**Kick-off: two-speed lever drag trolling reel**

Charter skippers and private boat anglers who troll for tuna and billfish want a compact reel that wins line quickly and can still lift a deep fish. We'll sell it as a premium product, about 4,000 a year.

**Line and size.** It holds 450 m of 0.8 mm monofilament. The body, without foot, harness eyes, lever and crank, is at most 120 mm across. Ready to fish without line, the reel weighs no more than 1.6 kg.

**Winding.** With a full spool, one crank turn recovers at least 900 mm in high gear and at most 500 mm in low. In low gear, winding against the Strike drag takes no more than 80 N at the hand. Changing gear takes one thumb and at most 25 N, even with a fish pulling. The crank must not run backward when a fish takes line.

**Drag, on a full spool.** Strike gives 50 to 75 N and Full at least 95 N. The angler can preset the range up to at least 140 N, and the spool must still run free with the lever at Free. The lever travels at least 120 degrees, needs no more than 40 N, stays where it is left and survives a 100 N push. It stops positively at Strike and goes on only by intent. The drag stays smooth through a run that strips the spool. An audible alarm can be switched on.

**Fits.** Rod reel seats of 22 to 30 mm diameter, whose hoods take a foot 70 to 80 mm long. Our rod clamp has two M6 bolts 38 mm apart, with flatted heads that pass an 11 x 6.6 mm slot and lock by a quarter turn. Harness clips need two eyes of 10 to 12 mm, each good for 200 N.

**Environment.** Salt spray and fresh-water rinsing, no immersion.

**Making it.** We machine and assemble in house. Our usual suppliers cover castings, forgings, mouldings, sheet work, gears, springs, heat treatment, plating, anodising and standard parts.

**Design reasoning**

**What the line asks for**

I start with the spool, because line and body limit pull against each other. At a square pack, 450 m of 0.8 mm line fills 0.8² x 450,000 = 288 cm³. A 90 mm spool with a 32.6 mm arbor and flanges that open from 62.6 to 77 mm holds about 338 cm³ up to a line diameter of 85 mm. The frame round it is 108 mm across. A bigger spool would recover more per turn, but the 120 mm limit leaves little for it, so speed has to come from the gears.

On 85 mm, 900 mm a turn needs a ratio above 3.4, and 500 mm needs one below 1.87. I take 43:11 = 3.91 and 34:20 = 1.70. In module 1 both pairs add up to 54 teeth, so both run on 27 mm centres.

The greatest drag sets the loads. I aim at 156 N on a full spool, which is 156 x 42.5 = 6.6 N m. The torque stays as the line runs out, so at half the line diameter the pull is 312 N. I rate the structure at 310 N. On the bare arbor it would be 6,630 / 16.3 = 407 N; until the structure is worked out for that, the angler must ease the lever.

**Where the friction sits**

The friction pair goes inside the spool's left flange, where there is room for a ring of 58 to 81 mm, mean radius 34.8 mm. At a friction of 0.2, 156 N of line needs about 970 N of thrust. A ring of half that radius would need about 1,940 N, and a 608 bearing has a static rating of 1,370 N. The large ring wins.

The spool carries a 316 drag plate. A phenolic washer is screwed to an aluminium disc, which slides on two flats of the main shaft. A ratchet sits on the disc's hub, and two pawls in the left plate lock it. When a fish pulls, the pawls hold disc, shaft and crank while the spool slips.

**Making a lever feel gradual**

The lever turns a face cam, which pushes the shaft and spool to the left against the washer. Pressed together rigidly, bearings and plates would give only about 0.2 mm at the Full thrust, by my estimate. On a 3 mm lead that is 24 degrees of lever, far too abrupt. Six disc springs in series, roughly 750 N/mm, spread the load over 107 degrees.

The cam has two leads. The steep one, 6.5 mm a turn, closes the 0.6 mm gap and takes up the first load; the 3 mm one does the rest. The 3 mm one rises only 1 in 21 at its 10 mm mean radius, so it locks itself. With about 16 N lost to the release spring:

- Strike: (390 - 16) x 0.2 x 34.8 / 42.5 = 61 N
- Full: (660 - 16) x 0.2 x 34.8 / 42.5 = 105 N

A preset knob screws the bearing's seat along the follower and so moves the whole curve. For 156 N it goes in 260 degrees, or 0.54 mm on a 0.75 mm pitch. That leaves about 0.05 mm of gap at Free. Another 0.05 / 0.75 x 360 = 24 degrees, and the spool would no longer run free: an angler clipped to the harness couldn't let a fish go. So a ring on the screw's end meets the follower's neck at 260 degrees. Thread locker holds the ring; punching its rim into the screw's slot isn't in the model yet.

At Strike the lever's head meets the side of a sprung button, which the thumb presses in to go on. A round-nosed pin drops into holes in a stainless quadrant, and a wave washer keeps the lever down against the pin's spring. Where there are no holes, the cam holds the setting.

**Two speeds on one crank**

Sliding gears would need a full face width of clear space between the pairs, about 6 mm more reel, and would have to find their teeth under load. I keep both pairs in mesh and move a key inside the hollow drive shaft by 4.2 mm. A push on the hub button gives low gear, and a latch plate holds the rod. A slide beside the button releases it, and a return spring brings back high. A second spring lets the key wait for a keyway.

Winding 76 N in high gear takes 76 x 42.5 x 3.91 = 12.6 N m, or 166 N on the 76 mm crank. Nobody does that for long, which is why low gear exists: 61 x 42.5 x 1.70 / 76 = 58 N at Strike.

The main shaft is 10 mm thick from 16 mm left of the spool's middle to the pinions and 8 mm at its ends. At 8 mm throughout, bending stress by the gears would be (10/8)³ = 1.95 times as high.

**Keeping line out and plates true**

Plates on pillars would need extra rings to close round the flanges. A one-piece frame turned from tube gives those rings, 0.3 mm clear of the spool, and a register at each end for the plates. Windows with rounded corners suit a milling cutter. Five M3 screws hold each plate.

**Making it at 4,000 a year**

- Frame, plates, spool and drag disc are 6061, turned, milled and anodised. Bearing seats are kept to as few holdings as possible.
- Shafts, gears, cam, ratchet and pawls are 420, hardened. Journals are ground, and the hob needs a neck to run out.
- Quadrant, crank arm, foot, drag plate and latch plate are cut from 316 sheet; the foot is then pressed. Lugs and pawls are blanked in dies.
- The quadrant base is moulded in PBT-GF30, and the shift housing, slide, Strike button and click switch in PA6-GF30. Their openings face the way the tool opens.
- The grip is elastomer moulded over an aluminium core.
- Bearings, disc springs, wave washer, standard screws and standard pins are bought.

**Building it up**

The foot goes on the frame first, then the left plate with bearing, pawls and lug. The spool is built with its shaft, springs, disc, cover and ratchet, and slides in from the right; a cone on the ratchet spreads the pawls. A shim at the left bearing takes up tolerances. It is chosen on each reel with the preset screw at its stop and the lever at Free, to leave the spool the gap that a hot drag needs. The right plate follows with cam, follower and gears, then base, quadrant, lever and cover, and last the crank, shifter and grip.

**Check against the brief**

The model that follows doesn't yet have the lighter pieces that the mass calls for, the bearings made for the thrust or the punched ring, and they hold up its release.

- Line: met, room for about 528 m.
- Body: met, 108 mm.
- Mass: missed. I carry 1,576 g as the aim, but the pieces add up to about 1.86 kg, to be confirmed on the scales. Some 260 g must come out of spool, frame, plates and crank, and what each can give has to be worked out at the 310 N rating. If that falls short, the buyer must decide on the limit.
- Retrieve: met, 1,044 and 454 mm.
- Hand force in low: met, 58 N before gear friction, for which the 80 N allowed leave over a quarter.
- Gear change: force met, engagement to be tested. If a load holds the key, its spring is squeezed 10 mm at 2.04 N/mm, so 20 N; a spring of 3.1 N/mm would take 31 N, over the 25 N allowed. The gear changes only once the crank is eased. Whether that is enough with a fish pulling is still to be asked of the buyer. The key spring and the return spring leave only about 1.4 N to keep the key in either gear, so whether both engage surely has to be tested; if not, the two springs must be matched anew within the 25 N. With a fish on, the pawls hold it while the crank is eased.
- No back-running: met by the pawls, after at most one ratchet tooth of take-up, 36 / 1.70 = 21 degrees of crank in low gear.
- Drag of 61, 105 and 156 N: to be tested, as it rests on a friction of 0.2.
- Free spool: 0.6 mm of gap at the normal preset; the 0.05 mm at the preset's stop is to be tested with the drag hot. If it needs more, a thinner shim gives it, and whether that leaves the 140 N asked for is to be tested.
- Lever travel: met, 140.5 degrees. Its force is about 26 N at Full and 38 N at the highest preset; force and holding are to be tested. The knob stands 60 mm out, on a boss of the head. Over the head's middle, at 52 mm, it would take 38 x 60 / 52 = 44 N, more than the 40 N allowed.
- 100 N push along the lever's travel: the arm sees about 33 MPa; the moulded stops are to be tested.
- Strike stop: met, by the button.
- Alarm: a switched pin on a drilled plate; how loud it is remains to be tested.
- Smooth long run: to be tested. Stripping 450 m at 61 N makes at least 27 kJ of heat. Phenolic bears less heat than carbon laminate, and the drag plate passes some of it to the line, so the temperatures of both have to be worked out first.
- Rod seat and clamp: met, with a 13 mm hollow radius, 74 mm length and slots 38 mm apart.
- Harness: met, 11 mm eyes. The thinnest web, inside the lug's screw hole, sees 200 x 3.2 / 8 over 2.5 x 1.3² / 6 = 114 MPa, and 316 yields at about 205 MPa.
- Salt: to be tested. There is no seal, and the 420 pieces rely on grease, the 303 lever knob on rinsing.
- Cost: not costed.

Some weak spots also stay open. Gear flanks see about 1,600 MPa when 76 N is wound in high gear, too much for more than short spells: their life has to be worked out, and the faces widened if it falls short. The bearings take 390 / 1,270 = 0.31 of their static rating as thrust at Strike and up to 0.76 at the highest drag, where catalogues advise about a quarter for bores this small. They must give way to bearings made for such thrust. Monofilament wound on tightly at Strike drag could overload the spool, whose flanges and arbor need a sum and then a trial.

design.py (build123d, millimetres) builds the pieces and their assembly, and ends with product, the parts list, where each made piece names the folder of its shop programs. Its other words: bodies: what moves as one, the first standing still; joins: how the copies of a body hold; joints: a tree, each at 0 in the pose drawn; flexible: thin and springy; stops: copies that meet at the end of a range; couples: gears, screws, belts and cables; followers: pushed along until they touch; springs: their two ends; order: each copy with the way it comes from, and how far; show: about six seconds of the product at work; stands: false if it is held, hung or bolted down; mounted: what a wall, door or bench holds; pushed: stays until it is moved on; yearly: how many are made in a year; spec: the ratings, loads, sizes and flows of such a product. Part 1 of 3:

FILE: design.py
"""Two-speed lever drag trolling reel.

Pieces are drawn about their own axis z, which points to the crank side; z = 0 is the joint of frame and right plate.
x points forward along the rod, y up. A turned piece is a closed list of (radius, z), with a third number for a
rounded (+) or chamfered (-) corner. A pair of levels is (from, to) along z.
"""
from math import acos, asin, atan, cos, degrees, hypot, pi, radians, sin, sqrt, tan

from build123d import *


def polar(r, angle, about=(0, 0)):
    return about[0] + r * cos(radians(angle)), about[1] + r * sin(radians(angle))


def ring_of(r, count, first=0):
    return [polar(r, first + 360 * k / count) for k in range(count)]


def tube(bore, outside, levels, edge=0):
    return [(bore / 2, levels[0]), (outside / 2, levels[0], -edge), (outside / 2, levels[1], -edge), (bore / 2, levels[1])]


# Frame, plates, lugs and foot
BODY_R, BORE_R, FRAME_L, SEAM = 54, 45.3, 92, 0.3  # the gap round the spool is less than the line is thick
MID = -FRAME_L / 2
LIP_R, LIP_H = 47, 2  # tabs on the plates' screw bosses centre them in the frame
FLOOR, FACE, BOSS_R, BOSS_TOP = 15, 20.5, 16.1, 34.3  # right plate: inside, outside, and its boss
LEFT_STEP, LEFT_FLOOR, LEFT_FACE = -101, -104.5, -115.5
RIM_R, RIM_BOSS = 52, 4.1
LEFT_POCKETS = [(21.5, 15, 122, 66, -110.3), (37, 10, 100, 88, LEFT_FLOOR), (37, 10, 220, 15, LEFT_FLOOR)]  # radius, width, start, arc and floor
RIGHT_POCKETS, POCKET_FLOOR = [(30, 20, 42, 28), (30, 20, 130, 4)], FLOOR + 3
TAPPED = {"frame": 9.5, "drag": 4.5, "click": 6.5, "pawl": 7.1, "spindle": 9.2, "head": 7.6, "core": 9, "button": 4.9}  # depths of blind threads
PLATE_SCREWS = [polar(50, a) for a in (90, -2, -85, 209, 150)]
RIGHT_SEAT, LEFT_SEAT, SEAT_D, PLATE_HOLE = 11.5, -99.5, 6.6, 3.2
WINDOW_L, REAR_WINDOW_L, WINDOW_R, BEVEL = 77, 71, 6.5, 1
WINDOWS = [  # direction of the cut, its edges across that, length, crown of the upper edge
    (-4, 5.1, 36, WINDOW_L, 0), (-4, -30, -5.1, WINDOW_L, 0), (52, -32, 16.3, WINDOW_L, 2.7), (-40, -15, 20, WINDOW_L, 0),
    (155, -36, 36, REAR_WINDOW_L, 0), (222, -38, 21, REAR_WINDOW_L, 0)]  # rear window
LUG_T, LUG_W, LUG_EYE, LUG_HOLE, LUG_R = 2.5, 25, 61.5, 11, 8.8  # the hole takes a harness clip
PAD_Y, PAD_L = -51.4, 60  # flat for the foot
FOOT_T, FOOT_SIZE, FOOT_L, FOOT_GAP, TONGUE_W, ARCH = 2.5, (37, 50), 74, 3, (20, 14), 2.6
SEAT_R = 13  # hollow of the foot, for reel seats of 22 to 30
FOOT_SCREWS = [(x, y) for x in (-12.5, 12.5) for y in (-19, 19)]
CLAMP_HOLES, CLAMP_D = [(0, -19), (0, 19)], 12  # for the heads of a rod clamp's M6 bolts
FOOT_HOLE, CLAMP_SLOT = 4.5, (11, 6.6)  # a bolt's flatted head passes the slot, and locks by a quarter turn
HEIGHT = -PAD_Y + FOOT_GAP + FOOT_T + 2.2  # the spool's axis above the floor

# Spool and drag; all inside the spool
SHAFT_D, BEARING_D, BEARING_W, BEARING_SHOULDER, PIN_D, PIN_L = 8, 22, 7, 9, 3, 14  # ball bearing 608
# The shaft is thicker where the gears bend it, and carries the spool there in a ball bearing 6900
THICK_D, SPOOL_BEARING, SPOOL_BEARING_W, TAPER_Z = 10, -22.8, 6, (-66, -62)
HOB_RELIEF = 9.2, 4  # diameter and length of a neck under the low pinion, where the hob runs out
JOURNAL_R, THICK_R, HOUSING_R = SHAFT_D / 2 - 0.015, THICK_D / 2 - 0.015, BEARING_D / 2 - 0.006  # the shaft slides in its bearings; their seats are M7
BEARINGS = LEFT_BEARING, DRAG_BEARING, RIGHT_BEARING = -113, -83, 15.8
SPOOL_R, ARBOR_R, SPOOL_W, ARBOR_L = 45, 16.3, 77, 62.6
SPOOL_ENDS, SPOOL_BORE, DRAG_FLOOR, CLICK_FLOOR, CLICK_RECESS = (-97.5, -3), 20, -87, -6, 41.5
COVER_THREAD, THREAD_END, SKIRT_Z, SPANNER_D = 86, -92, (-95.9, -92.7), 4
DRAG_PLATE_Z, WASHER_Z, DISC_Z = (DRAG_FLOOR - 2, DRAG_FLOOR), (-90.5, -89), (-93.5, -90.5)
# The plate's screws are sunk below its face. The washer's stand inside the plate, over a recess of the spool deeper than the lining can wear.
DRAG_PLATE_D, WASHER_D, DRAG_RECESS, DRAG_SINK, SUNK = (58, 81), (42, 81), DRAG_FLOOR + 1.8, 4.9, 0.2
DRAG_SCREWS, WASHER_SCREWS, CLICK_SCREWS, SPANNER_HOLES = ring_of(32.5, 6), ring_of(24.5, 6), ring_of(14, 3), ring_of(30, 2)
SHAFT_FLATS, FLATS_END, PINION_PIN_Z = 6, DISC_Z[1] + 2.5, -3.7  # the flats drive the drag disc, and slide in it
DISC_HOLE = SHAFT_D + 0.04, SHAFT_FLATS + 0.04
RATCHET_SEAT = 18, 14  # diameter and flats
RATCHET_HOLE = RATCHET_SEAT[0] + 0.15, RATCHET_SEAT[1] + 0.15
RATCHET_Z, RATCHET_R, RATCHET_TEETH = (-105.2, -101.2), (13, 16), 10
RATCHET_NOSE = 12, 2  # radius and length of a cone that spreads the pawls as the spool goes in
PAWL_TAIL = 10.5, -4.5  # stops on the left plate's recess while the ratchet is out, which keeps the tip outside that radius
PAWL_PIVOT, PAWL_BORE, PAWL_Z, PAWL_NIB, PAWL_SEAT, LEFT_RECESS = (17, 17), 7, LEFT_FLOOR + 0.2, (-11, 2.5), 35, 33
POST_THREAD, POST_HEAD, POST_SLOT = (LEFT_FLOOR - 5.5, LEFT_FLOOR - 1.5), (PAWL_Z + 3.2, PAWL_Z + 4.7), (1.5, 0.8)
DISC_COUNT, DISC_D, DISC_T, DISC_H = 6, (10.2, 20), 1.1, 1.55  # disc springs DIN 2093 A 20
STACK_SHIM_Z = SPOOL_BEARING + SPOOL_BEARING_W, SPOOL_BEARING + SPOOL_BEARING_W + 0.5  # keeps the first spring off the bearing's outer ring
STACK = STACK_SHIM_Z[1], STACK_SHIM_Z[1] + DISC_COUNT * DISC_H
SHIM_Z = LEFT_BEARING + BEARING_W, LEFT_BEARING + BEARING_W + 0.5  # chosen at assembly, to take up tolerances and wear along the shaft

# Gears and shifter
MODULE, HIGH, LOW, SHIFT, BACKLASH = 1, (11, 43), (20, 34), 0.4, 0.06  # teeth of pinion and gear; SHIFT: on the high pair
CENTRES, DRIVE_ANGLE = MODULE * sum(HIGH) / 2, -64
CRANK_AT = polar(CENTRES, DRIVE_ANGLE)
HIGH_PINION_Z, LOW_PINION_Z, HIGH_GEAR_Z, LOW_GEAR_Z = (5.5, RIGHT_BEARING), (-1.6, 5.5), (6.7, 12.7), (-1, 4.5)
GEAR_HOLES, GEAR_HOLE, PINION_HUB, RELIEF_Z = ring_of(13.8, 8, 22.5), 7.5, 15, HIGH_PINION_Z[0] - HOB_RELIEF[1]
DRIVE_D, DRIVE_FLATS, DRIVE_BORE, DRIVE_END, SLEEVE_D, SLEEVE_FLATS, BOLT_FLATS = 12, 10, 7, -2.2, 16, 18, 11
SLEEVE_FLANGE, SLEEVE_T, SLEEVE_SCREWS = 28, 3, [polar(11, a) for a in (30, 150, 210, 330)]
KEY, KEY_STROKE, ROD_STROKE, ROD_D = (17, 3.8, 2), 4.2, 7, 4
KEY_Z, KEY_ARCH = HIGH_GEAR_Z[0], (10.6, 5)  # the key arches over the return spring: width and rise
KEY_SLOT = KEY_Z - KEY_STROKE, KEY_Z + KEY_ARCH[1] + KEY[2]
KEYWAY = KEY[0] + 0.4, KEY[1] + 0.1

# Drag control: the lever's cam pushes the shaft, and with it the spool, against the friction washer.
# At a friction of 0.2 and a line diameter of 85, the springs' 390 N at Strike hold 61 N of line, and their 660 N at Full 106 N.
# 260 degrees more preset give the rated 156 N with 970 N, at half of the springs' travel; the spool just comes free.
FREE, LEVER_ANGLE, FULL = 138.5, 105.5, -2
# The face cam closes the gap on its steep lead, and from the knee on loads the springs on its shallow one
LEADS, KNEE, CAM_Z, CAM_D, CAM_BORE, RAMP, LANDING = (6.5, 3), -81.5, 28.9, 23.8, 25, (-170, 10), -148
KNEE_Z = CAM_Z - (KNEE + LEVER_ANGLE) * LEADS[0] / 360
RELEASE, SQUEEZE = (FREE - LEVER_ANGLE) * LEADS[0] / 360, CAM_Z - KNEE_Z - (FULL + KNEE) * LEADS[1] / 360
HUB_D, HUB_FLATS, HUB_STEP = 16, 13, BOSS_TOP - 0.3  # the lever's seat on the cam; its step stays clear of the lever
LEVER_HOLE = HUB_D + 0.1, HUB_FLATS + 0.1
CAM_BACK, CAM_TOP, FOLLOWER_Z, FOLLOWER_HUB, FOLLOWER_ARM = 31.5, 36.4, (25.4, 29.4), 14.4, (29.6, 3.5)
NECK_D, NECK_TOP = 10.6, 31.2  # the follower's neck lengthens the preset thread
GUIDE_SLOT = FOLLOWER_ARM[0] + 0.6, FOLLOWER_ARM[1] + 0.1, 29.9
PRESET_THREAD, PRESET_PITCH, PRESET_SLOT = 8, 0.75, (29.9, 33.8)
BLADE, BLADE_W, BLADE_Z = 2.4, 6.6, (31, 35)  # the knob's blade passes the 7.2 core of the follower's thread
PRESET_FLOOR, PRESET_BACK, PRESET_RELIEF = RIGHT_BEARING + BEARING_W + 0.3, 25, 26.3
BACK_OFF, TIGHTEN = FOLLOWER_Z[0] - PRESET_BACK, PRESET_PITCH * 260 / 360  # the preset screw's travel each way
STOP_D, STOP_Z = 10, (NECK_TOP + TIGHTEN, NECK_TOP + TIGHTEN + 1.6)  # a ring on the screw's end, which stops on the follower's neck
NECK_ROOM = STOP_Z[1] + RELEASE + BACK_OFF + 0.2  # the cam is hollow up to here, for neck and ring
BASE_R, BASE_FLOOR, WALL, DRAFT = 41.7, FACE + 1.8, 2, 1
HUB_AT, HUB_R, HUB_LIP = polar(11.5, DRIVE_ANGLE), 29.5, 34
QUADRANT_R, QUADRANT_Z, LEVER_Z, COVER_Z, KNOB_Z = 48.7, (29.5, 31), (BOSS_TOP, BOSS_TOP + 3), (37.5, 39), (39.3, 46)
# A greased wave washer in the lever's hub holds it flat on the plate's boss, against the detent's spring
WAVE_D, WAVE_T, WAVE_H, WAVE_BORE = (17.8, 21.6), 0.3, 1.2, 22  # it stands 2.06 high when free
WAVE_SEAT = COVER_Z[0] - WAVE_H
DETENT_R, DETENT_D = 45.5, 2.5
PLUNGER_D, PLUNGER_COLLAR, NOSE_R, SPRING_ROOM = 3, 3.5, 1, 4.2  # the detent pin, and the lever's blind hole for its spring
DETENT_SPRING_Z = LEVER_Z[0] - 0.7, LEVER_Z[1] - 0.7
DETENT_DIP = NOSE_R - sqrt(NOSE_R**2 - (NOSE_R - (PLUNGER_D - DETENT_D) / 2) ** 2)  # how far it drops into a hole
DETENTS = [FREE - 5.5 * k for k in range(14)] + [FULL + 5.5, FULL]
QUADRANT_SCREWS = [polar(36.8, 17), polar(31, 100), polar(36.8, 215)]
COVER_SCREWS = [polar(22.3, a, HUB_AT) for a in (-6, -122, 185)]
LEVER_L, LEVER_HUB, LEVER_W, HEAD_D, HEAD_BACK, HEAD_SLOT, KNURL_TOP = 52, 26, (17, 10.5), 19, 22.5, (28.9, 31.6), 42
HEAD_THROAT, DETENT_SEAT, DETENT_BORES = QUADRANT_R + 0.4 - LEVER_L, 32.6, (PLUNGER_D + 0.1, PLUNGER_COLLAR + 0.1)
HEAD_PIN, HEAD_KNOB = 1, 8  # outward from the head's middle; the knob stands further out, which eases the lever
KNOB_D, KNOB_FLUTES, FLUTE_MODULE, KNURL_LINES = 24, 58, 0.4, 75
KNOB_CLICKS, KNOB_BALL, BALL_D, KNOB_SEAT = 12, (8.5, 0), 3, 45  # the preset knob's click
STRIKE_ANGLE, STRIKE_X, STRIKE_W, STRIKE_STROKE, STRIKE_PEG = 39, (31.5, 46), 13, 4.3, (33, 35)
HEAD_FLAT = 6.5  # the head's leading face, which stops beside the button and leaves all of it bare
HEEL_SKEW = degrees(asin((STRIKE_W / 2 + HEAD_FLAT) / LEVER_L))  # the lever stands so far before the button at Strike
SLIDER_Z = BASE_FLOOR, QUADRANT_Z[0] - 0.2
CLICK_ANGLE, CLICK_R, CLICK_HOLES, CLICK_LIFT, CLICK_RAMP, GUIDE_D = 167, 31, 24, 2, 25, 7  # clicker
CLICK_AT, CLICK_HEAD, CLICK_CREST = polar(CLICK_R, CLICK_ANGLE), 25.4, 0.4
# The switch swings about the spool's axis, between a rib and the base's wall; its angles count from the pin
SWITCH_R, SWITCH_ARC, SWITCH_SWING, SWITCH_TAB, TAB_R, SILL = (27.3, 39.5), (-28, 33), 24, (24, 30), 52, BASE_FLOOR + 2

# Crank
CRANK_R, CRANK_ANGLE, ARM_Z, ARM_HUB, ARM_NECK, ARM_END = 76, 128.5, (46.8, 51.8), 15.5, 8, 8.5
ARM_HOLE = DRIVE_D + 0.02, DRIVE_FLATS + 0.02, DRIVE_ANGLE + 180 - CRANK_ANGLE
ARM_SEAT = DRIVE_FLATS - 0.1  # across the shaft's flats, which are hardened as milled; the crank bolt clamps the arm on them
HOUSING_L, HOUSING_END, CUP_FLOOR, CUP_TOP, DECK = 34, 9.5, (55.6, 57.6), 66, (58.8, 61)
HOUSING_SCREWS, LATCH_Z, LATCH_IN, LATCH_OUT = [(0, -9.5), (0, 9.5)], (54.2, 55.4), 0.8, 0.7
POST_X, POST_SIZE, SLIDE_PILOT = 26, (6.5, 6), 1.7  # the release slide's post
BUTTON_D, BUTTON_Z = 13.2, (CUP_FLOOR[1] + ROD_STROKE, 69)
BUTTON_FLATS, BUTTON_NECK = 6, (BUTTON_Z[0], BUTTON_Z[1] - 1.6)  # spanner flats under the button's head
ROD_COLLAR, CATCH_Z = (39.8, 41.8), (LATCH_Z[0] + ROD_STROKE - 0.4, LATCH_Z[1] + ROD_STROKE + 0.3)
ROD_END, STUD_D, STUD_Z = 63.2, 2.5, (64.5, 66.7)
# A bent pin in this cross hole holds the rod while the button is screwed on; the latch is too thick to drop into it
TOMMY_D, TOMMY_Z = 1.2, (CUP_FLOOR[1] + CATCH_Z[0]) / 2
GRIP_Z, GRIP_ANGLE, GRIP_ENDS, CAP_D, CAP_SLOT = 112.5, 3.5, (-29, 64), 26.5, (2.5, 1.4)
CORE_R, CORE_X, CORE_FLOOR, CAP_THREAD, BUSH_D, BUSH_Z, SPINDLE_D = 14.2, (-25, 61.5), -23, 24, 12, (91, 125.8), 8
OVAL, OVAL_R, OVAL_T, OVAL_SCREWS = (29.5, 16), 19.4, 2, [(-11.3, 0), (11.3, 0)]

SPRINGS = {  # wire, outside, active coils, free length, fitted length
    "Release spring": (1, 10.6, 3.5, 13, DRAG_BEARING - DISC_Z[1]),
    "Pawl spring": (0.35, 5, 8, 20, PAWL_SEAT - PAWL_PIVOT[1] - PAWL_NIB[1]),
    "Return spring": (0.6, 6.6, 8, 25.4, KEY_Z + KEY_ARCH[1] - DRIVE_END),  # 7.5 N in high, 10.3 N in low
    "Key spring": (0.8, 6.6, 9, 29.1, ROD_COLLAR[0] - KEY_SLOT[1]),  # 6.1 N in high, 11.8 N in low, 20.4 N while a load holds the key
    "Latch spring": (0.35, 3, 8, 10.5, POST_X - POST_SIZE[0] / 2 - ARM_HUB),
    "Detent spring": (0.35, 3.4, 3, 4.7, LEVER_Z[1] - LEVER_Z[0]),
    "Preset spring": (0.3, 2.8, 4, 5.1, 3.4),
    "Strike spring": (0.4, 4.2, 6, 11.5, STRIKE_X[1] - WALL - STRIKE_PEG[1]),
    "Click spring": (0.45, 5.4, 2.5, 6.7, QUADRANT_Z[0] - CLICK_HEAD - 1)}


def tip_r(teeth, shift=0, module=MODULE):
    return module * (teeth / 2 + 1 + shift)


def ramp_z(angle, lead):
    """The level of one of the cam's two ramps, at an angle from the lever's arm."""
    return KNEE_Z - (angle - KNEE) * lead / 360


def pad_z(angle, lead):
    """The level of the follower's facet that lies on that ramp, at an angle from its arm."""
    return CAM_Z - 0.02 - angle * lead / 360


FRAME = [(LIP_R, -FRAME_L), (BODY_R, -FRAME_L, -SEAM), (BODY_R, 0, -SEAM), (LIP_R, 0), (LIP_R, -LIP_H - 0.2), (BORE_R, -LIP_H - 0.2),
         (BORE_R, LIP_H + 0.2 - FRAME_L), (LIP_R, LIP_H + 0.2 - FRAME_L)]
RIGHT_PLATE = [(BORE_R, -LIP_H), (LIP_R - 0.02, -LIP_H, -0.3), (LIP_R - 0.02, 0), (BODY_R, 0, -SEAM), (BODY_R, 15.2, 4), (BASE_R + 0.5, FACE),
               (BOSS_R, FACE), (BOSS_R, BOSS_TOP, -0.5), (HUB_D / 2, BOSS_TOP), (HUB_D / 2, CAM_BACK + 0.5), (CAM_BORE / 2, CAM_BACK + 0.5),
               (CAM_BORE / 2, FLOOR, -0.4), (BORE_R, FLOOR)]
LEFT_PLATE = [(0, LEFT_FACE), (21, LEFT_FACE, 40), (BODY_R, -102, 4), (BODY_R, -FRAME_L, -SEAM), (LIP_R - 0.02, -FRAME_L),
              (LIP_R - 0.02, LIP_H - FRAME_L, -0.3), (BORE_R, LIP_H - FRAME_L), (BORE_R, LEFT_STEP), (LEFT_RECESS, LEFT_STEP), (LEFT_RECESS, LEFT_FLOOR),
              (RATCHET_R[1] + 1, LEFT_FLOOR), (RATCHET_R[1] + 1, RATCHET_Z[0] - 0.5), (HOUSING_R, RATCHET_Z[0] - 0.5, -0.3), (HOUSING_R, LEFT_BEARING),
              (BEARING_SHOULDER, LEFT_BEARING), (BEARING_SHOULDER, LEFT_BEARING - 1), (0, LEFT_BEARING - 1)]
FOOT_SPACER = tube(4.3, 8, (0, FOOT_GAP))
SPOOL = [(COVER_THREAD / 2, SPOOL_ENDS[0]), (SPOOL_R, SPOOL_ENDS[0], -0.3), (SPOOL_R, MID - SPOOL_W / 2, 0.5), (ARBOR_R, MID - ARBOR_L / 2, 6.5),
         (ARBOR_R, MID + ARBOR_L / 2, 6.5), (SPOOL_R, MID + SPOOL_W / 2, 0.5), (SPOOL_R, SPOOL_ENDS[1], -0.3), (CLICK_RECESS, SPOOL_ENDS[1]), (CLICK_RECESS, CLICK_FLOOR),
         (HOUSING_R, CLICK_FLOOR, -0.3), (HOUSING_R, SPOOL_BEARING), (SPOOL_BORE / 2, SPOOL_BEARING), (SPOOL_BORE / 2, DRAG_BEARING + BEARING_W),
         (HOUSING_R, DRAG_BEARING + BEARING_W), (HOUSING_R, DRAG_BEARING - 0.5), (DRAG_PLATE_D[0] / 2, DRAG_RECESS), (DRAG_PLATE_D[0] / 2, DRAG_FLOOR),
         (COVER_THREAD / 2 - 0.5, DRAG_FLOOR), (COVER_THREAD / 2 - 0.5, THREAD_END), (COVER_THREAD / 2, THREAD_END)]
MAIN_SHAFT = [(0, LEFT_BEARING + 1.5), (JOURNAL_R, LEFT_BEARING + 1.5, -0.5), (JOURNAL_R, TAPER_Z[0]), (THICK_R, TAPER_Z[1]),
              (THICK_R, RELIEF_Z), (HOB_RELIEF[0] / 2, RELIEF_Z), (HOB_RELIEF[0] / 2, HIGH_PINION_Z[0]),
              (tip_r(HIGH[0], SHIFT), HIGH_PINION_Z[0]), (tip_r(HIGH[0], SHIFT), RIGHT_BEARING - 0.6), (5.5, RIGHT_BEARING - 0.6), (5.5, RIGHT_BEARING),
              (JOURNAL_R, RIGHT_BEARING), (JOURNAL_R, RIGHT_BEARING + BEARING_W - 0.2, -0.4), (0, RIGHT_BEARING + BEARING_W - 0.2)]

LOW_PINION = [(THICK_D / 2, STACK[1]), (PINION_HUB / 2, STACK[1], -0.3), (PINION_HUB / 2, LOW_PINION_Z[0]), (tip_r(LOW[0]), LOW_PINION_Z[0]),
              (tip_r(LOW[0]), LOW_PINION_Z[1]), (THICK_D / 2, LOW_PINION_Z[1], -0.5)]
DRAG_DISC = [(0, SHIM_Z[1]), (RATCHET_SEAT[0] / 2, SHIM_Z[1], -0.3), (RATCHET_SEAT[0] / 2, RATCHET_Z[1]), (11, RATCHET_Z[1]),
             (11, DISC_Z[0] - 1.5, 0.8), (WASHER_D[1] / 2, DISC_Z[0]), (WASHER_D[1] / 2, DISC_Z[1]), (0, DISC_Z[1])]
RATCHET = [(0, RATCHET_Z[0]), (RATCHET_NOSE[0], RATCHET_Z[0]), (RATCHET_R[1] + 0.4, RATCHET_Z[0] + 1.1 * RATCHET_NOSE[1]), (RATCHET_R[1] + 0.4, RATCHET_Z[1]), (0, RATCHET_Z[1])]
DRAG_COVER = [(11.3, SPOOL_ENDS[0] - 1), (SPOOL_R - 0.5, SPOOL_ENDS[0] - 1, -0.3), (SPOOL_R - 0.5, SPOOL_ENDS[0]), (42.2, SPOOL_ENDS[0]),
              (42.2, SKIRT_Z[0]), (COVER_THREAD / 2, SKIRT_Z[0]), (COVER_THREAD / 2, SKIRT_Z[1], -0.5), (41, SKIRT_Z[1]), (41, -97), (11.3, -97)]

PAWL_POST = [(0, POST_THREAD[0]), (2, POST_THREAD[0], -0.4), (2, POST_THREAD[1]), (1.5, POST_THREAD[1]), (1.5, LEFT_FLOOR), (PAWL_BORE / 2 - 0.1, LEFT_FLOOR),
             (PAWL_BORE / 2 - 0.1, POST_HEAD[0]), (4.7, POST_HEAD[0]), (4.7, POST_HEAD[1], -0.3), (0, POST_HEAD[1])]
THRUST_WASHER = tube(HUB_D + 0.5, CAM_D - 0.3, (CAM_BACK, CAM_BACK + 0.5))
CAM = [(8.2, 27.5), (CAM_D / 2, 27.5), (CAM_D / 2, CAM_BACK), (HUB_D / 2 - 0.03, CAM_BACK), (HUB_D / 2 - 0.03, CAM_TOP, -0.3),
       (4.2, CAM_TOP), (4.2, NECK_ROOM), (NECK_D / 2 + 0.3, NECK_ROOM, 0.6), (NECK_D / 2 + 0.3, 30.2), (8.2, 30.2, 0.6)]
PRESET_SCREW = [(BEARING_D / 2 + 0.025, RIGHT_BEARING, -0.3), (CAM_BORE / 2 - 0.025, RIGHT_BEARING, -0.3), (CAM_BORE / 2 - 0.025, PRESET_BACK, -0.3),
                (3.4, PRESET_BACK), (3.4, PRESET_RELIEF), (PRESET_THREAD / 2, PRESET_RELIEF), (PRESET_THREAD / 2, PRESET_SLOT[1], -0.5), (0, PRESET_SLOT[1]),
                (0, PRESET_FLOOR), (BEARING_SHOULDER, PRESET_FLOOR), (BEARING_SHOULDER, RIGHT_BEARING + BEARING_W), (BEARING_D / 2 + 0.025, RIGHT_BEARING + BEARING_W)]
PRESET_STOP = tube(PRESET_THREAD, STOP_D, STOP_Z, 0.3)
PRESET_KNOB = [(0, BLADE_Z[0]), (BLADE_W / 2, BLADE_Z[0], -0.3), (BLADE_W / 2, BLADE_Z[1]), (4, BLADE_Z[1]), (4, COVER_Z[0] - 0.8), (3, COVER_Z[0] - 0.8),
               (3, COVER_Z[0]), (4, COVER_Z[0]), (4, COVER_Z[1] + 0.05), (5.5, COVER_Z[1] + 0.05), (5.5, KNOB_Z[0]),
               (KNOB_D / 2, KNOB_Z[0], -0.4), (KNOB_D / 2, KNOB_Z[1], -0.7), (0, KNOB_Z[1])]
LEVER_KNOB = [(0, 28.3), (2, 28.3, -0.4), (2, LEVER_Z[1] - 1.5), (1.65, LEVER_Z[1] - 1.5), (1.65, LEVER_Z[1]), (HEAD_D / 2, LEVER_Z[1], -0.4),
              (HEAD_D / 2, KNURL_TOP, -0.4), (8.9, KNURL_TOP), (8.9, 44, 1.2), (7.2, 44), (7.2, 44.4), (0, 44.4)]
# The detent's round nose also climbs the quadrant's edge on either side of the strike button
NOSE_Z = QUADRANT_Z[1] - DETENT_DIP
DETENT_PIN = [(0, NOSE_Z), (PLUNGER_D / 2, NOSE_Z, NOSE_R), (PLUNGER_D / 2, DETENT_SEAT + 0.1),
              (PLUNGER_COLLAR / 2, DETENT_SEAT + 0.1), (PLUNGER_COLLAR / 2, DETENT_SPRING_Z[0]), (1.25, DETENT_SPRING_Z[0]),
              (1.25, DETENT_SPRING_Z[0] + 1.5), (0, DETENT_SPRING_Z[0] + 1.5)]
CLICK_PIN = [(0, -3.7), (1.95, -3.7, -0.95), (1.95, CLICK_HEAD), (3.5, CLICK_HEAD, -0.3), (3.5, CLICK_HEAD + 1), (2.15, CLICK_HEAD + 1), (2.15, CLICK_HEAD + 3), (0, CLICK_HEAD + 3)]
CLICK_GUIDE = [(2, 1), (GUIDE_D / 2 + 0.02, 1, -0.3), (GUIDE_D / 2 + 0.02, FACE), (4.2, FACE), (4.2, BASE_FLOOR - 0.2, -0.3), (2, BASE_FLOOR - 0.2)]
# The sleeve's spigot sets the gears' centres in a reamed seat, and its screwed flange takes the crank's moment
SLEEVE = [(DRIVE_D / 2, HIGH_GEAR_Z[1] + 0.1), (SLEEVE_D / 2 - 0.01, HIGH_GEAR_Z[1] + 0.1, -0.5), (SLEEVE_D / 2 - 0.01, FACE), (SLEEVE_FLANGE / 2, FACE),
          (SLEEVE_FLANGE / 2, FACE + SLEEVE_T, -0.3), (SLEEVE_D / 2, FACE + SLEEVE_T), (SLEEVE_D / 2, COVER_Z[1] + 0.2, -0.3), (DRIVE_D / 2, COVER_Z[1] + 0.2)]
DRIVE_SHAFT = [(0, DRIVE_END - 1), (8.5, DRIVE_END - 1, -0.4), (8.5, LOW_GEAR_Z[0]), (DRIVE_D / 2 - 0.02, LOW_GEAR_Z[0]), (DRIVE_D / 2 - 0.02, ARM_Z[1] - 0.3, -0.3),
               (4, ARM_Z[1] - 0.3), (4, ROD_COLLAR[1] - 1), (DRIVE_BORE / 2, ROD_COLLAR[1] - 1), (DRIVE_BORE / 2, DRIVE_END), (0, DRIVE_END)]
HIGH_GEAR = tube(DRIVE_D, 2 * tip_r(HIGH[1], -SHIFT), HIGH_GEAR_Z)
LOW_GEAR = [(DRIVE_D / 2, LOW_GEAR_Z[0]), (tip_r(LOW[1]), LOW_GEAR_Z[0]), (tip_r(LOW[1]), LOW_GEAR_Z[1]), (11.5, LOW_GEAR_Z[1]), (11.5, KEY_Z - 0.05),
            (9, KEY_Z - 0.05), (9, LOW_GEAR_Z[1]), (DRIVE_D / 2, LOW_GEAR_Z[1])]
SHIFT_ROD = [(0, ROD_COLLAR[0] - 3), (ROD_D / 2, ROD_COLLAR[0] - 3), (ROD_D / 2, ROD_COLLAR[0]), (3.4, ROD_COLLAR[0]), (3.4, ROD_COLLAR[1]), (ROD_D / 2, ROD_COLLAR[1]),
             (ROD_D / 2, CATCH_Z[0]), (ROD_D / 2 - LATCH_OUT, CATCH_Z[0]), (ROD_D / 2 - LATCH_OUT, CATCH_Z[1]), (ROD_D / 2, CATCH_Z[1]),
             (ROD_D / 2, ROD_END), (0.95, ROD_END), (0.95, STUD_Z[0]), (STUD_D / 2, STUD_Z[0]), (STUD_D / 2, STUD_Z[1], -0.3), (0, STUD_Z[1])]
SHIFT_BUTTON = [(STUD_D / 2, ROD_END), (ROD_D / 2, ROD_END), (ROD_D / 2, BUTTON_Z[0]), (3.5, BUTTON_Z[0]), (3.5, BUTTON_NECK[1]), (BUTTON_D / 2, BUTTON_NECK[1]),
                (BUTTON_D / 2, BUTTON_Z[1], 0.6), (0, BUTTON_Z[1]), (0, ROD_END + TAPPED["button"]), (STUD_D / 2, ROD_END + TAPPED["button"])]
COLLAR = tube(DRIVE_D, 17, (COVER_Z[1] + 0.3, ARM_Z[0]), 0.4)
CRANK_BOLT = [(2.05, ROD_COLLAR[1]), (4, ROD_COLLAR[1], -0.5), (4, ARM_Z[1] - 1.5), (3.3, ARM_Z[1] - 1.5), (3.3, ARM_Z[1]), (6.6, ARM_Z[1]),
              (6.6, LATCH_Z[0] - 0.1, -0.3), (2.05, LATCH_Z[0] - 0.1)]
SPINDLE_STEM = [(SPINDLE_D / 2 - 0.05, ARM_Z[0]), (SPINDLE_D / 2 - 0.05, ARM_Z[1]), (7.5, ARM_Z[1]), (7.5, ARM_Z[1] + 3, -0.5), (6.5, ARM_Z[1] + 3), (6.5, ARM_Z[1] + 9),
                (5.2, ARM_Z[1] + 10), (5.2, BUSH_Z[0] - 0.1, -0.3), (SPINDLE_D / 2 - 0.025, BUSH_Z[0] - 0.1), (SPINDLE_D / 2 - 0.025, BUSH_Z[1] + 0.1, -0.3), (0, BUSH_Z[1] + 0.1)]
RIVET_HEAD = 10.5, 1.3
SPINDLE = [(0, ARM_Z[0] - RIVET_HEAD[1]), (RIVET_HEAD[0] / 2, ARM_Z[0] - RIVET_HEAD[1], 0.8), (RIVET_HEAD[0] / 2, ARM_Z[0]), *SPINDLE_STEM]
GRIP_BUSH = tube(SPINDLE_D, BUSH_D + 0.05, BUSH_Z, 0.4)  # knurled in the core
GRIP_CORE = [(0, CORE_X[0]), (CORE_R, CORE_X[0], 2), (CORE_R, CORE_X[1], -0.5), (CAP_THREAD / 2, CORE_X[1]), (CAP_THREAD / 2, CORE_X[1] - TAPPED["core"]),
             (CAP_THREAD / 2 - 0.5, CORE_X[1] - TAPPED["core"]), (CAP_THREAD / 2 - 0.5, CORE_FLOOR), (0, CORE_FLOOR)]
GRIP = [(0, GRIP_ENDS[0]), (19.2, GRIP_ENDS[0], 3), (19.2, 8, 200), (21.9, 42, 150), (20.8, GRIP_ENDS[1] - 0.5, 4.5), (CAP_D / 2 + 0.05, GRIP_ENDS[1]),
        (CAP_D / 2 + 0.05, CORE_X[1]), (0, CORE_X[1])]
GRIP_CAP = [(0, CORE_X[1] - 7), (CAP_THREAD / 2, CORE_X[1] - 7, -0.6), (CAP_THREAD / 2, CORE_X[1] - 1.5), (11.3, CORE_X[1] - 1.5), (11.3, CORE_X[1]),
            (CAP_D / 2, CORE_X[1]), (CAP_D / 2, GRIP_ENDS[1], -0.3), (0, GRIP_ENDS[1])]
ALONG_GRIP = Rot(0, 90, 0)  # grip, core and cap are drawn along z, with the spindle on x


def outline(points):
    """A face through the points, with its corners rounded or chamfered."""
    face = Face(Wire.make_polygon([p[:2] for p in points]))
    for x, y, size in (p for p in points if len(p) > 2 and p[2]):
        corner = [face.vertices().sort_by_distance((x, y, 0))[0]]
        face = face.fillet_2d(size, corner) if size > 0 else face.chamfer_2d(-size, -size, corner)
    return face if face.normal_at().Z > 0 else -face


def turned(profile, mode=Mode.ADD):
    revolve(Plane.XZ * outline(profile), Axis.Z, mode=mode)


def holes(d, levels, places=((0, 0),), mode=Mode.SUBTRACT):
    with Locations(*[(x, y, sum(levels) / 2) for x, y in places]):
        Cylinder(d / 2, levels[1] - levels[0], mode=mode)


def block(xs, ys, zs, mode=Mode.ADD, angle=0):
    with Locations(Rot(0, 0, angle) * Pos(sum(xs) / 2, sum(ys) / 2, sum(zs) / 2)):
        Box(xs[1] - xs[0], ys[1] - ys[0], zs[1] - zs[0], mode=mode)


def both(size):
    return -size / 2, size / 2


def flats(across, levels):
    for ys in ((across / 2, 20), (-20, -across / 2)):
        block(both(40), ys, levels, Mode.SUBTRACT)


def double_d(d, across, angle=0):
    with BuildSketch() as hole:
        Circle(d / 2)
        Rectangle(2 * d, across, angle, mode=Mode.INTERSECT)
    return hole.sketch


def sector(radii, angles, z, turn=0):
    """A face at level z, between two radii and two angles."""
    strip = Plane.XZ * Edge.make_line((radii[1], z), (radii[0], z))
    return Face.revolve(strip, angles[1] - angles[0], Axis.Z).rotate(Axis.Z, angles[0] + turn)


def plain(profile):
    with BuildPart() as piece:
        turned(profile)
    return piece.part


def cut_teeth(teeth, levels, shift=0, module=MODULE):
    """Involute gaps at 20 degrees, with a tooth on +x."""
    tip, pressure = tip_r(teeth, shift, module), radians(20)
    base, root = module * teeth / 2 * cos(pressure), tip - 2.25 * module
    thick = (pi / 2 + 2 * shift * tan(pressure) - BACKLASH / module) / teeth + tan(pressure) - pressure
    low, top = max(base, root + 0.3 * module), tip + 0.1
    flank = [(r, 180 / teeth - degrees(thick - tan(acos(base / r)) + acos(base / r))) for r in (low, (low + top) / 2, top)]
    with BuildSketch() as gap:
        with BuildLine():
            sides = [ThreePointArc(*[polar(r, side * a) for r, a in flank]) for side in (1, -1)]
            Polyline(sides[0] @ 0, *[polar(root, side * flank[0][1] * 0.7) for side in (1, -1)], sides[1] @ 0)
            Polyline(sides[0] @ 1, (top + 1, 0), sides[1] @ 1)
        make_face()
    gaps = [Pos(0, 0, levels[0]) * Rot(0, 0, (k + 0.5) * 360 / teeth) * gap.face() for k in range(teeth)]
    extrude(gaps, levels[1] - levels[0], (0, 0, 1), mode=Mode.SUBTRACT)


def helical_cut(radii, angles, level, lead, height):
    """Takes away what lies over (or under) a ramp of that lead."""
    z = level(angles[0], lead)
    rise = z - level(angles[1], lead)
    path = Edge.make_helix(lead, rise, sum(radii) / 2, (0, 0, z - rise), lefthand=True)
    section = Plane.XZ * outline([(radii[0], z - rise), (radii[1], z - rise), (radii[1], z - rise + height), (radii[0], z - rise + height)])
    for half in (0, 180):
        add(Solid.sweep(section, Wire([path]), is_frenet=True).rotate(Axis.Z, angles[1] + half), mode=Mode.SUBTRACT)


def window(low, high, length, crown):
    """A window of the frame as the cutter sees it: x along the frame, y round it."""
    with BuildSketch() as shape:
        with BuildLine():
            Polyline((length / 2, high), (length / 2, low), (-length / 2, low), (-length / 2, high))
            SagittaArc((-length / 2, high), (length / 2, high), crown) if crown else Line((-length / 2, high), (length / 2, high))
        make_face()
        fillet(vertices(), WINDOW_R)
    return shape.face()


def window_rims(frame):
    return frame.faces().filter_by(GeomType.CYLINDER).sort_by(lambda f: f.bounding_box().size.X)[-1].inner_wires()


def make_frame():
    with BuildPart() as frame:
        turned(FRAME)
        for angle, *sizes in WINDOWS:
            side = Plane((0, 0, MID), x_dir=(0, 0, -1), z_dir=(*polar(1, angle), 0))
            extrude(side * window(*sizes), BODY_R + 1, side.z_dir, mode=Mode.SUBTRACT)
        chamfer(window_rims(frame).edges(), BEVEL)
        for levels in ((-LUG_T, 0), (-FRAME_L, LUG_T - FRAME_L)):
            block(both(LUG_W + 0.2), (0, BODY_R), levels, Mode.SUBTRACT)
        for levels in ((-TAPPED["frame"], 0), (-FRAME_L, TAPPED["frame"] - FRAME_L)):
            holes(3, levels, PLATE_SCREWS)
        block(both(50), (-BODY_R, PAD_Y), (MID - PAD_L / 2, MID + PAD_L / 2), Mode.SUBTRACT)
        for d, places in ((4, FOOT_SCREWS), (CLAMP_D, CLAMP_HOLES)):
            with Locations(*[(x, PAD_Y, MID + z) for x, z in places]):
                Cylinder(d / 2, 20, rotation=(90, 0, 0), mode=Mode.SUBTRACT)
    return frame.part


def rim_pocket():
    """Lightens a plate's rim between the screws, and makes room for the high gear."""
    with BuildSketch() as shape:
        Circle(RIM_R)
        with Locations(*PLATE_SCREWS):
            Circle(RIM_BOSS, mode=Mode.SUBTRACT)
        fillet([v for v in vertices() if any(hypot(v.X - x, v.Y - y) < RIM_BOSS + 0.1 for x, y in PLATE_SCREWS) and hypot(v.X, v.Y) > RIM_R - 0.01], 5.2)
    return shape.face()


def pawl_places():
    return [Rot(0, 0, DRIVE_ANGLE + a) for a in (0, 180)]


def pawl_posts():
    return [tuple((p * Pos(PAWL_PIVOT)).position)[:2] for p in pawl_places()]


def spring_seats():
    with BuildSketch() as seats:
        with Locations(*[p * Pos(PAWL_PIVOT[0] + PAWL_NIB[0], PAWL_SEAT - 9) for p in pawl_places()]):
            RectangleRounded(7, 18, 1.6)
    return seats.faces()


def left_pockets():
    """Lighten the left plate between the pawls: each is a face, and its floor."""
    return [(p * SlotArc(CenterArc((0, 0), r, start, arc), width).face(), floor) for r, width, start, arc, floor in LEFT_POCKETS for p in pawl_places()]


def right_pockets():
    """Lighten the right plate between the quadrant's screws."""
    return [SlotArc(CenterArc((0, 0), r, start, arc), width).face() for r, width, start, arc in RIGHT_POCKETS]


def sleeve_screws():
    return [tuple((Pos(CRANK_AT) * Rot(0, 0, DRIVE_ANGLE + 90) * Pos(p)).position)[:2] for p in SLEEVE_SCREWS]

def make_right_plate():
    pockets = [Pos(0, 0, FLOOR) * face for face in right_pockets()]
    with BuildPart() as plate:
        turned(RIGHT_PLATE)
        extrude(pockets, POCKET_FLOOR - FLOOR, (0, 0, 1), mode=Mode.SUBTRACT)
        extrude(Pos(0, 0, FLOOR) * rim_pocket(), FLOOR + LIP_H, (0, 0, -1), mode=Mode.SUBTRACT)
        with BuildSketch(Plane.XY.offset(FLOOR)):  # guides the follower's arms
            SlotOverall(*GUIDE_SLOT[:2])
        extrude(amount=GUIDE_SLOT[2] - FLOOR, mode=Mode.SUBTRACT)
        holes(PLATE_HOLE, (0, FACE), PLATE_SCREWS)
        holes(SEAT_D, (RIGHT_SEAT, FACE), PLATE_SCREWS)
        holes(4, (FLOOR - 2, FACE), QUADRANT_SCREWS + COVER_SCREWS)
        holes(SLEEVE_D, (FLOOR, FACE), [CRANK_AT])
        holes(3, (FLOOR, FACE), sleeve_screws())
        holes(GUIDE_D, (FLOOR, FACE), [CLICK_AT])
    return plate.part


def make_left_plate():
    pockets = [Pos(0, 0, floor) * face for face, floor in left_pockets()]
    with BuildPart() as plate:
        turned(LEFT_PLATE)
        extrude(pockets, 12, (0, 0, 1), mode=Mode.SUBTRACT)
        holes(PLATE_HOLE, (LEFT_FACE, -FRAME_L), PLATE_SCREWS)
        holes(SEAT_D, (LEFT_FACE, LEFT_SEAT), PLATE_SCREWS)
        holes(4, (LEFT_FLOOR - TAPPED["pawl"], LEFT_FLOOR), pawl_posts())
        extrude(Pos(0, 0, LEFT_STEP) * rim_pocket(), 12, (0, 0, 1), mode=Mode.SUBTRACT)
        extrude([Pos(0, 0, LEFT_FLOOR - 1) * seat for seat in spring_seats()], 7, (0, 0, 1), mode=Mode.SUBTRACT)
    return plate.part

def make_lug():
    with BuildPart() as lug:
        with BuildSketch():
            with BuildLine():
                crown = CenterArc((0, LUG_EYE), LUG_R, 20, 140)
                Polyline(crown @ 0, (LUG_W / 2, BODY_R - 1.5), (LUG_W / 2, 40), (-LUG_W / 2, 40), (-LUG_W / 2, BODY_R - 1.5), crown @ 1)
            make_face()
            Circle(LIP_R + 0.1, mode=Mode.SUBTRACT)
            fillet(vertices().group_by(Axis.Y)[0], 1.3)
            with Locations((0, LUG_EYE)):
                Circle(LUG_HOLE / 2, mode=Mode.SUBTRACT)
        extrude(amount=LUG_T)
        holes(PLATE_HOLE, (0, LUG_T), PLATE_SCREWS[:1])
    return lug.part


def foot_surface(depth, length, width):
    """What lies under the foot's upper face (depth 0) or its lower one."""
    with BuildPart() as under:
        with BuildSketch(Plane.YZ):
            with Locations((0, ARCH - SEAT_R - FOOT_T)):
                Circle(SEAT_R + FOOT_T - depth)
            with Locations((0, -depth)):
                Rectangle(width, 30, align=(Align.CENTER, Align.MAX))
            fillet([v for v in vertices() if abs(v.X) < SEAT_R and abs(v.Y + depth) < 0.01], 5 + depth)
        extrude(amount=length / 2, both=True)
    return under.part


def foot_outline():
    x, y = FOOT_SIZE[0] / 2, FOOT_SIZE[1] / 2
    quarter = [(FOOT_L / 2, TONGUE_W[1] / 2, 2), (x, TONGUE_W[0] / 2, 2), (x, y, 4)]
    half = quarter + [(-a, b, r) for a, b, r in quarter[::-1]]
    return outline(half + [(-a, -b, r) for a, b, r in half])


def make_foot():
    with BuildPart() as foot:
        add(foot_surface(0, FOOT_L + 2, FOOT_SIZE[1] + 2))
        add(foot_surface(FOOT_T, FOOT_L + 4, FOOT_SIZE[1] + 4), mode=Mode.SUBTRACT)
        extrude(foot_outline(), 10, both=True, mode=Mode.INTERSECT)
        holes(FOOT_HOLE, (-FOOT_T, 0), FOOT_SCREWS)
        with BuildSketch():
            with Locations(*CLAMP_HOLES):
                SlotOverall(*CLAMP_SLOT)
        extrude(amount=-FOOT_T, mode=Mode.SUBTRACT)
    return foot.part


def make_foot_spacer():
    return plain(FOOT_SPACER)


def make_spool():
    with BuildPart() as spool:
        turned(SPOOL)
        holes(2, (DRAG_FLOOR, DRAG_FLOOR + TAPPED["drag"]), DRAG_SCREWS)
        holes(2.5, (CLICK_FLOOR - TAPPED["click"], CLICK_FLOOR), CLICK_SCREWS)
        with Locations((-ARBOR_R, 0, MID)):  # for the line pin
            Cylinder(1, 9, rotation=(0, 90, 0), mode=Mode.SUBTRACT)
    return spool.part


def make_main_shaft():
    with BuildPart() as shaft:
        turned(MAIN_SHAFT)
        cut_teeth(HIGH[0], HIGH_PINION_Z, SHIFT)
        flats(SHAFT_FLATS - 0.02, (LEFT_BEARING, FLATS_END))
        with Locations((0, 0, PINION_PIN_Z)):
            Cylinder(PIN_D / 2, 2 * SHAFT_D, rotation=(0, 90, 0), mode=Mode.SUBTRACT)
    return shaft.part


def make_low_pinion():
    with BuildPart() as pinion:
        turned(LOW_PINION)
        cut_teeth(LOW[0], LOW_PINION_Z)
        with Locations(Pos(0, 0, PINION_PIN_Z) * Rot(0, 0, -180 / LOW[0])):
            Cylinder(PIN_D / 2, 20, rotation=(0, 90, 0), mode=Mode.SUBTRACT)
    return pinion.part


def make_drag_plate():
    with BuildPart() as plate:
        turned(tube(*DRAG_PLATE_D, DRAG_PLATE_Z))
        with Locations(*[Pos(*p, DRAG_PLATE_Z[0]) * Rot(180, 0, 0) for p in DRAG_SCREWS]):
            CounterSinkHole(1.1, DRAG_SINK / 2, 3, 90)
    return plate.part


def make_friction_washer():
    with BuildPart() as washer:
        turned(tube(*WASHER_D, WASHER_Z))
        holes(2.2, WASHER_Z, WASHER_SCREWS)
    return washer.part


def make_drag_disc():
    with BuildPart() as disc:
        turned(DRAG_DISC)
        flats(RATCHET_SEAT[1], (LEFT_BEARING, RATCHET_Z[1]))
        extrude(Pos(0, 0, LEFT_BEARING) * double_d(*DISC_HOLE), DISC_Z[1] - LEFT_BEARING, mode=Mode.SUBTRACT)
        holes(2, (LEFT_BEARING, DISC_Z[1]), WASHER_SCREWS)
    return disc.part


def make_drag_cover():
    with BuildPart() as cover:
        turned(DRAG_COVER)
        holes(SPANNER_D, (SPOOL_ENDS[0] - 1, SPOOL_ENDS[0]), SPANNER_HOLES)  # blind, for a pin spanner
    return cover.part


def ratchet_blank():
    with BuildPart() as ratchet:
        with BuildSketch(Plane.XY.offset(RATCHET_Z[0])):
            tooth = [(RATCHET_R[0], 0, 0.3), (RATCHET_R[1], 0, 0), (RATCHET_R[1], 5, 0)]
            add(outline([(*polar(r, 90 + a + k * 360 / RATCHET_TEETH), f) for k in range(RATCHET_TEETH) for r, a, f in tooth]))
            add(double_d(*RATCHET_HOLE), mode=Mode.SUBTRACT)
        extrude(amount=RATCHET_Z[1] - RATCHET_Z[0])
    return ratchet.part


def make_ratchet():
    with BuildPart() as ratchet:
        add(ratchet_blank())
        turned(RATCHET, Mode.INTERSECT)
    return ratchet.part


def make_pawl():
    x, y = PAWL_NIB
    with BuildPart() as pawl:
        with BuildSketch():
            Circle(7.2)
            SlotCenterPoint((0.6 * PAWL_TAIL[0], 0.6 * PAWL_TAIL[1]), PAWL_TAIL, 5)
            fillet([v for v in vertices() if abs(hypot(v.X, v.Y) - 7.2) < 0.01 and v.Y < -0.01], 1.5)
            add(outline([(0, -3), (0, y), (x + 1.5, y), (x + 1.5, y + 2.5, 1), (x - 1.5, y + 2.5, 1), (x - 1.5, y), (-16.4, y, 1.5),
                         (-16.4, -3.93, 0.3), (-14.5, -3.6), (-8, -1.2, 4)]))
            Circle(PAWL_BORE / 2, mode=Mode.SUBTRACT)
        extrude(amount=3)
    return pawl.part


def make_pawl_post():
    with BuildPart() as post:
        turned(PAWL_POST)
        block(both(10), both(POST_SLOT[0]), (POST_HEAD[1] - POST_SLOT[1], POST_HEAD[1]), Mode.SUBTRACT)
    return post.part


def make_click_plate():
    levels = CLICK_FLOOR, CLICK_FLOOR + 1
    with BuildPart() as plate:
        turned(tube(BEARING_D + 0.5, 2 * CLICK_R + 8, levels))
        holes(3.6, levels, ring_of(CLICK_R, CLICK_HOLES, CLICK_ANGLE))
        holes(2.8, levels, CLICK_SCREWS)
        holes(11, levels, ring_of(22, 9, 20))
    return plate.part


def make_click_pin():
    return plain(CLICK_PIN)


def make_click_guide():
    return plain(CLICK_GUIDE)


def make_click_switch():
    crest = CLICK_HEAD + CLICK_CREST
    with BuildPart() as switch:
        extrude(sector(SWITCH_R, SWITCH_ARC, BASE_FLOOR), crest - BASE_FLOOR, taper=DRAFT)
        for angle, floor in ((0, CLICK_HEAD), (SWITCH_SWING, CLICK_HEAD - CLICK_LIFT)):  # the pin's head lies in one dish when off, and in the deeper one when on
            with Locations((*polar(CLICK_R, angle), floor + 1.5)):
                Cone(3.3, 3.3 + 3 / tan(radians(CLICK_RAMP)), 3, mode=Mode.SUBTRACT)
        extrude(sector((SWITCH_R[1] - WALL, SWITCH_R[1]), SWITCH_ARC, BASE_FLOOR), SLIDER_Z[1] - BASE_FLOOR, taper=DRAFT)
        extrude(sector((SWITCH_R[1] - 1, TAB_R), SWITCH_TAB, SILL + 0.2), SLIDER_Z[1] - SILL - 0.2, taper=DRAFT)
        with BuildSketch(Plane.XY.offset(BASE_FLOOR)):
            SlotArc(CenterArc((0, 0), CLICK_R, 0, SWITCH_SWING), 4.3)
        extrude(amount=4, mode=Mode.SUBTRACT)
    return switch.part


def make_cam():
    with BuildPart() as cam:
        turned(CAM)
        for angles, lead in zip(((RAMP[0], KNEE + 10), (KNEE - 10, RAMP[1])), LEADS):
            helical_cut((7, 13), angles, ramp_z, lead, -4)
        turned(tube(2 * CAM[0][0], CAM_D, (ramp_z(LANDING, LEADS[0]), CAM_BACK)))
        flats(HUB_FLATS - 0.05, (HUB_STEP, CAM_TOP))
    return cam.part


def make_thrust_washer():
    return plain(THRUST_WASHER)


def follower_outline():
    with BuildSketch() as shape:
        Circle(FOLLOWER_HUB / 2)
        SlotOverall(*FOLLOWER_ARM)
        fillet([v for v in vertices() if abs(v.X) < FOLLOWER_HUB / 2 and abs(v.Y) > 1], 1.6)
    return shape.face()


def make_follower():
    with BuildPart() as follower:
        extrude(Pos(0, 0, FOLLOWER_Z[0]) * follower_outline(), FOLLOWER_Z[1] - FOLLOWER_Z[0])
        with BuildPart(mode=Mode.INTERSECT):
            holes(2 * FOLLOWER_ARM[0], (FOLLOWER_Z[0] - 1, FOLLOWER_Z[1]), mode=Mode.ADD)
            for lead in LEADS:
                helical_cut((6, 16), (-30, 30), pad_z, lead, 4)
        holes(FOLLOWER_HUB, FOLLOWER_Z, mode=Mode.ADD)
        holes(NECK_D, (FOLLOWER_Z[1], NECK_TOP), mode=Mode.ADD)
        holes(PRESET_THREAD, (FOLLOWER_Z[0], NECK_TOP))
    return follower.part


def make_preset_screw():
    with BuildPart() as screw:
        turned(PRESET_SCREW)
        block(both(10), both(BLADE + 0.1), PRESET_SLOT, Mode.SUBTRACT)
    return screw.part


def make_preset_stop():
    return plain(PRESET_STOP)


def make_preset_knob():
    with BuildPart() as knob:
        turned(PRESET_KNOB)
        cut_teeth(KNOB_FLUTES, KNOB_Z, module=FLUTE_MODULE)
        flats(BLADE, BLADE_Z)
        holes(BALL_D + 0.1, (KNOB_Z[0], KNOB_SEAT), [KNOB_BALL])
    return knob.part

def lever_outline():
    with BuildSketch() as shape:
        Circle(LEVER_HUB / 2)
        add(outline([(8, -LEVER_W[0] / 2 - 1), (LEVER_L - 6, -LEVER_W[1] / 2), (LEVER_L - 6, LEVER_W[1] / 2), (8, LEVER_W[0] / 2 + 1)]))
        with Locations((LEVER_L + HEAD_KNOB / 2, 0)):
            SlotOverall(HEAD_KNOB + HEAD_D, HEAD_D)
        fillet([v for v in vertices() if abs(v.Y) > 1 and v.X < LEVER_L - 1], 3)
    return shape.face()


def make_lever():
    with BuildPart() as lever:
        with BuildSketch(Plane.XY.offset(LEVER_Z[0])):
            add(lever_outline())
            add(double_d(*LEVER_HOLE), mode=Mode.SUBTRACT)
        extrude(amount=LEVER_Z[1] - LEVER_Z[0])
        for x, d in ((21.3, 6.8), (30.5, 6), (LEVER_L + HEAD_PIN, PIN_D + 0.2), (LEVER_L + HEAD_KNOB, 4.3)):
            holes(d, LEVER_Z, [(x, 0)])
        holes(SPRING_ROOM, (LEVER_Z[0], DETENT_SPRING_Z[1]), [(DETENT_R, 0)])
        holes(WAVE_BORE, (WAVE_SEAT, LEVER_Z[1]))
    return lever.part


def heel_cuts():
    # The head's flat stops on the strike button; a ramp under the quadrant pushes the button in on the way back
    return [(Rot(0, 0, -HEEL_SKEW) * Pos(0, -HEAD_FLAT - 3.5) * RectangleRounded(22, 7, 3.1)).face(),
            (Pos(-HEAD_D / 2, 0.5) * Rot(0, 0, -33) * Pos(-3.5, 4.5) * RectangleRounded(7, 18, 3.1)).face()]
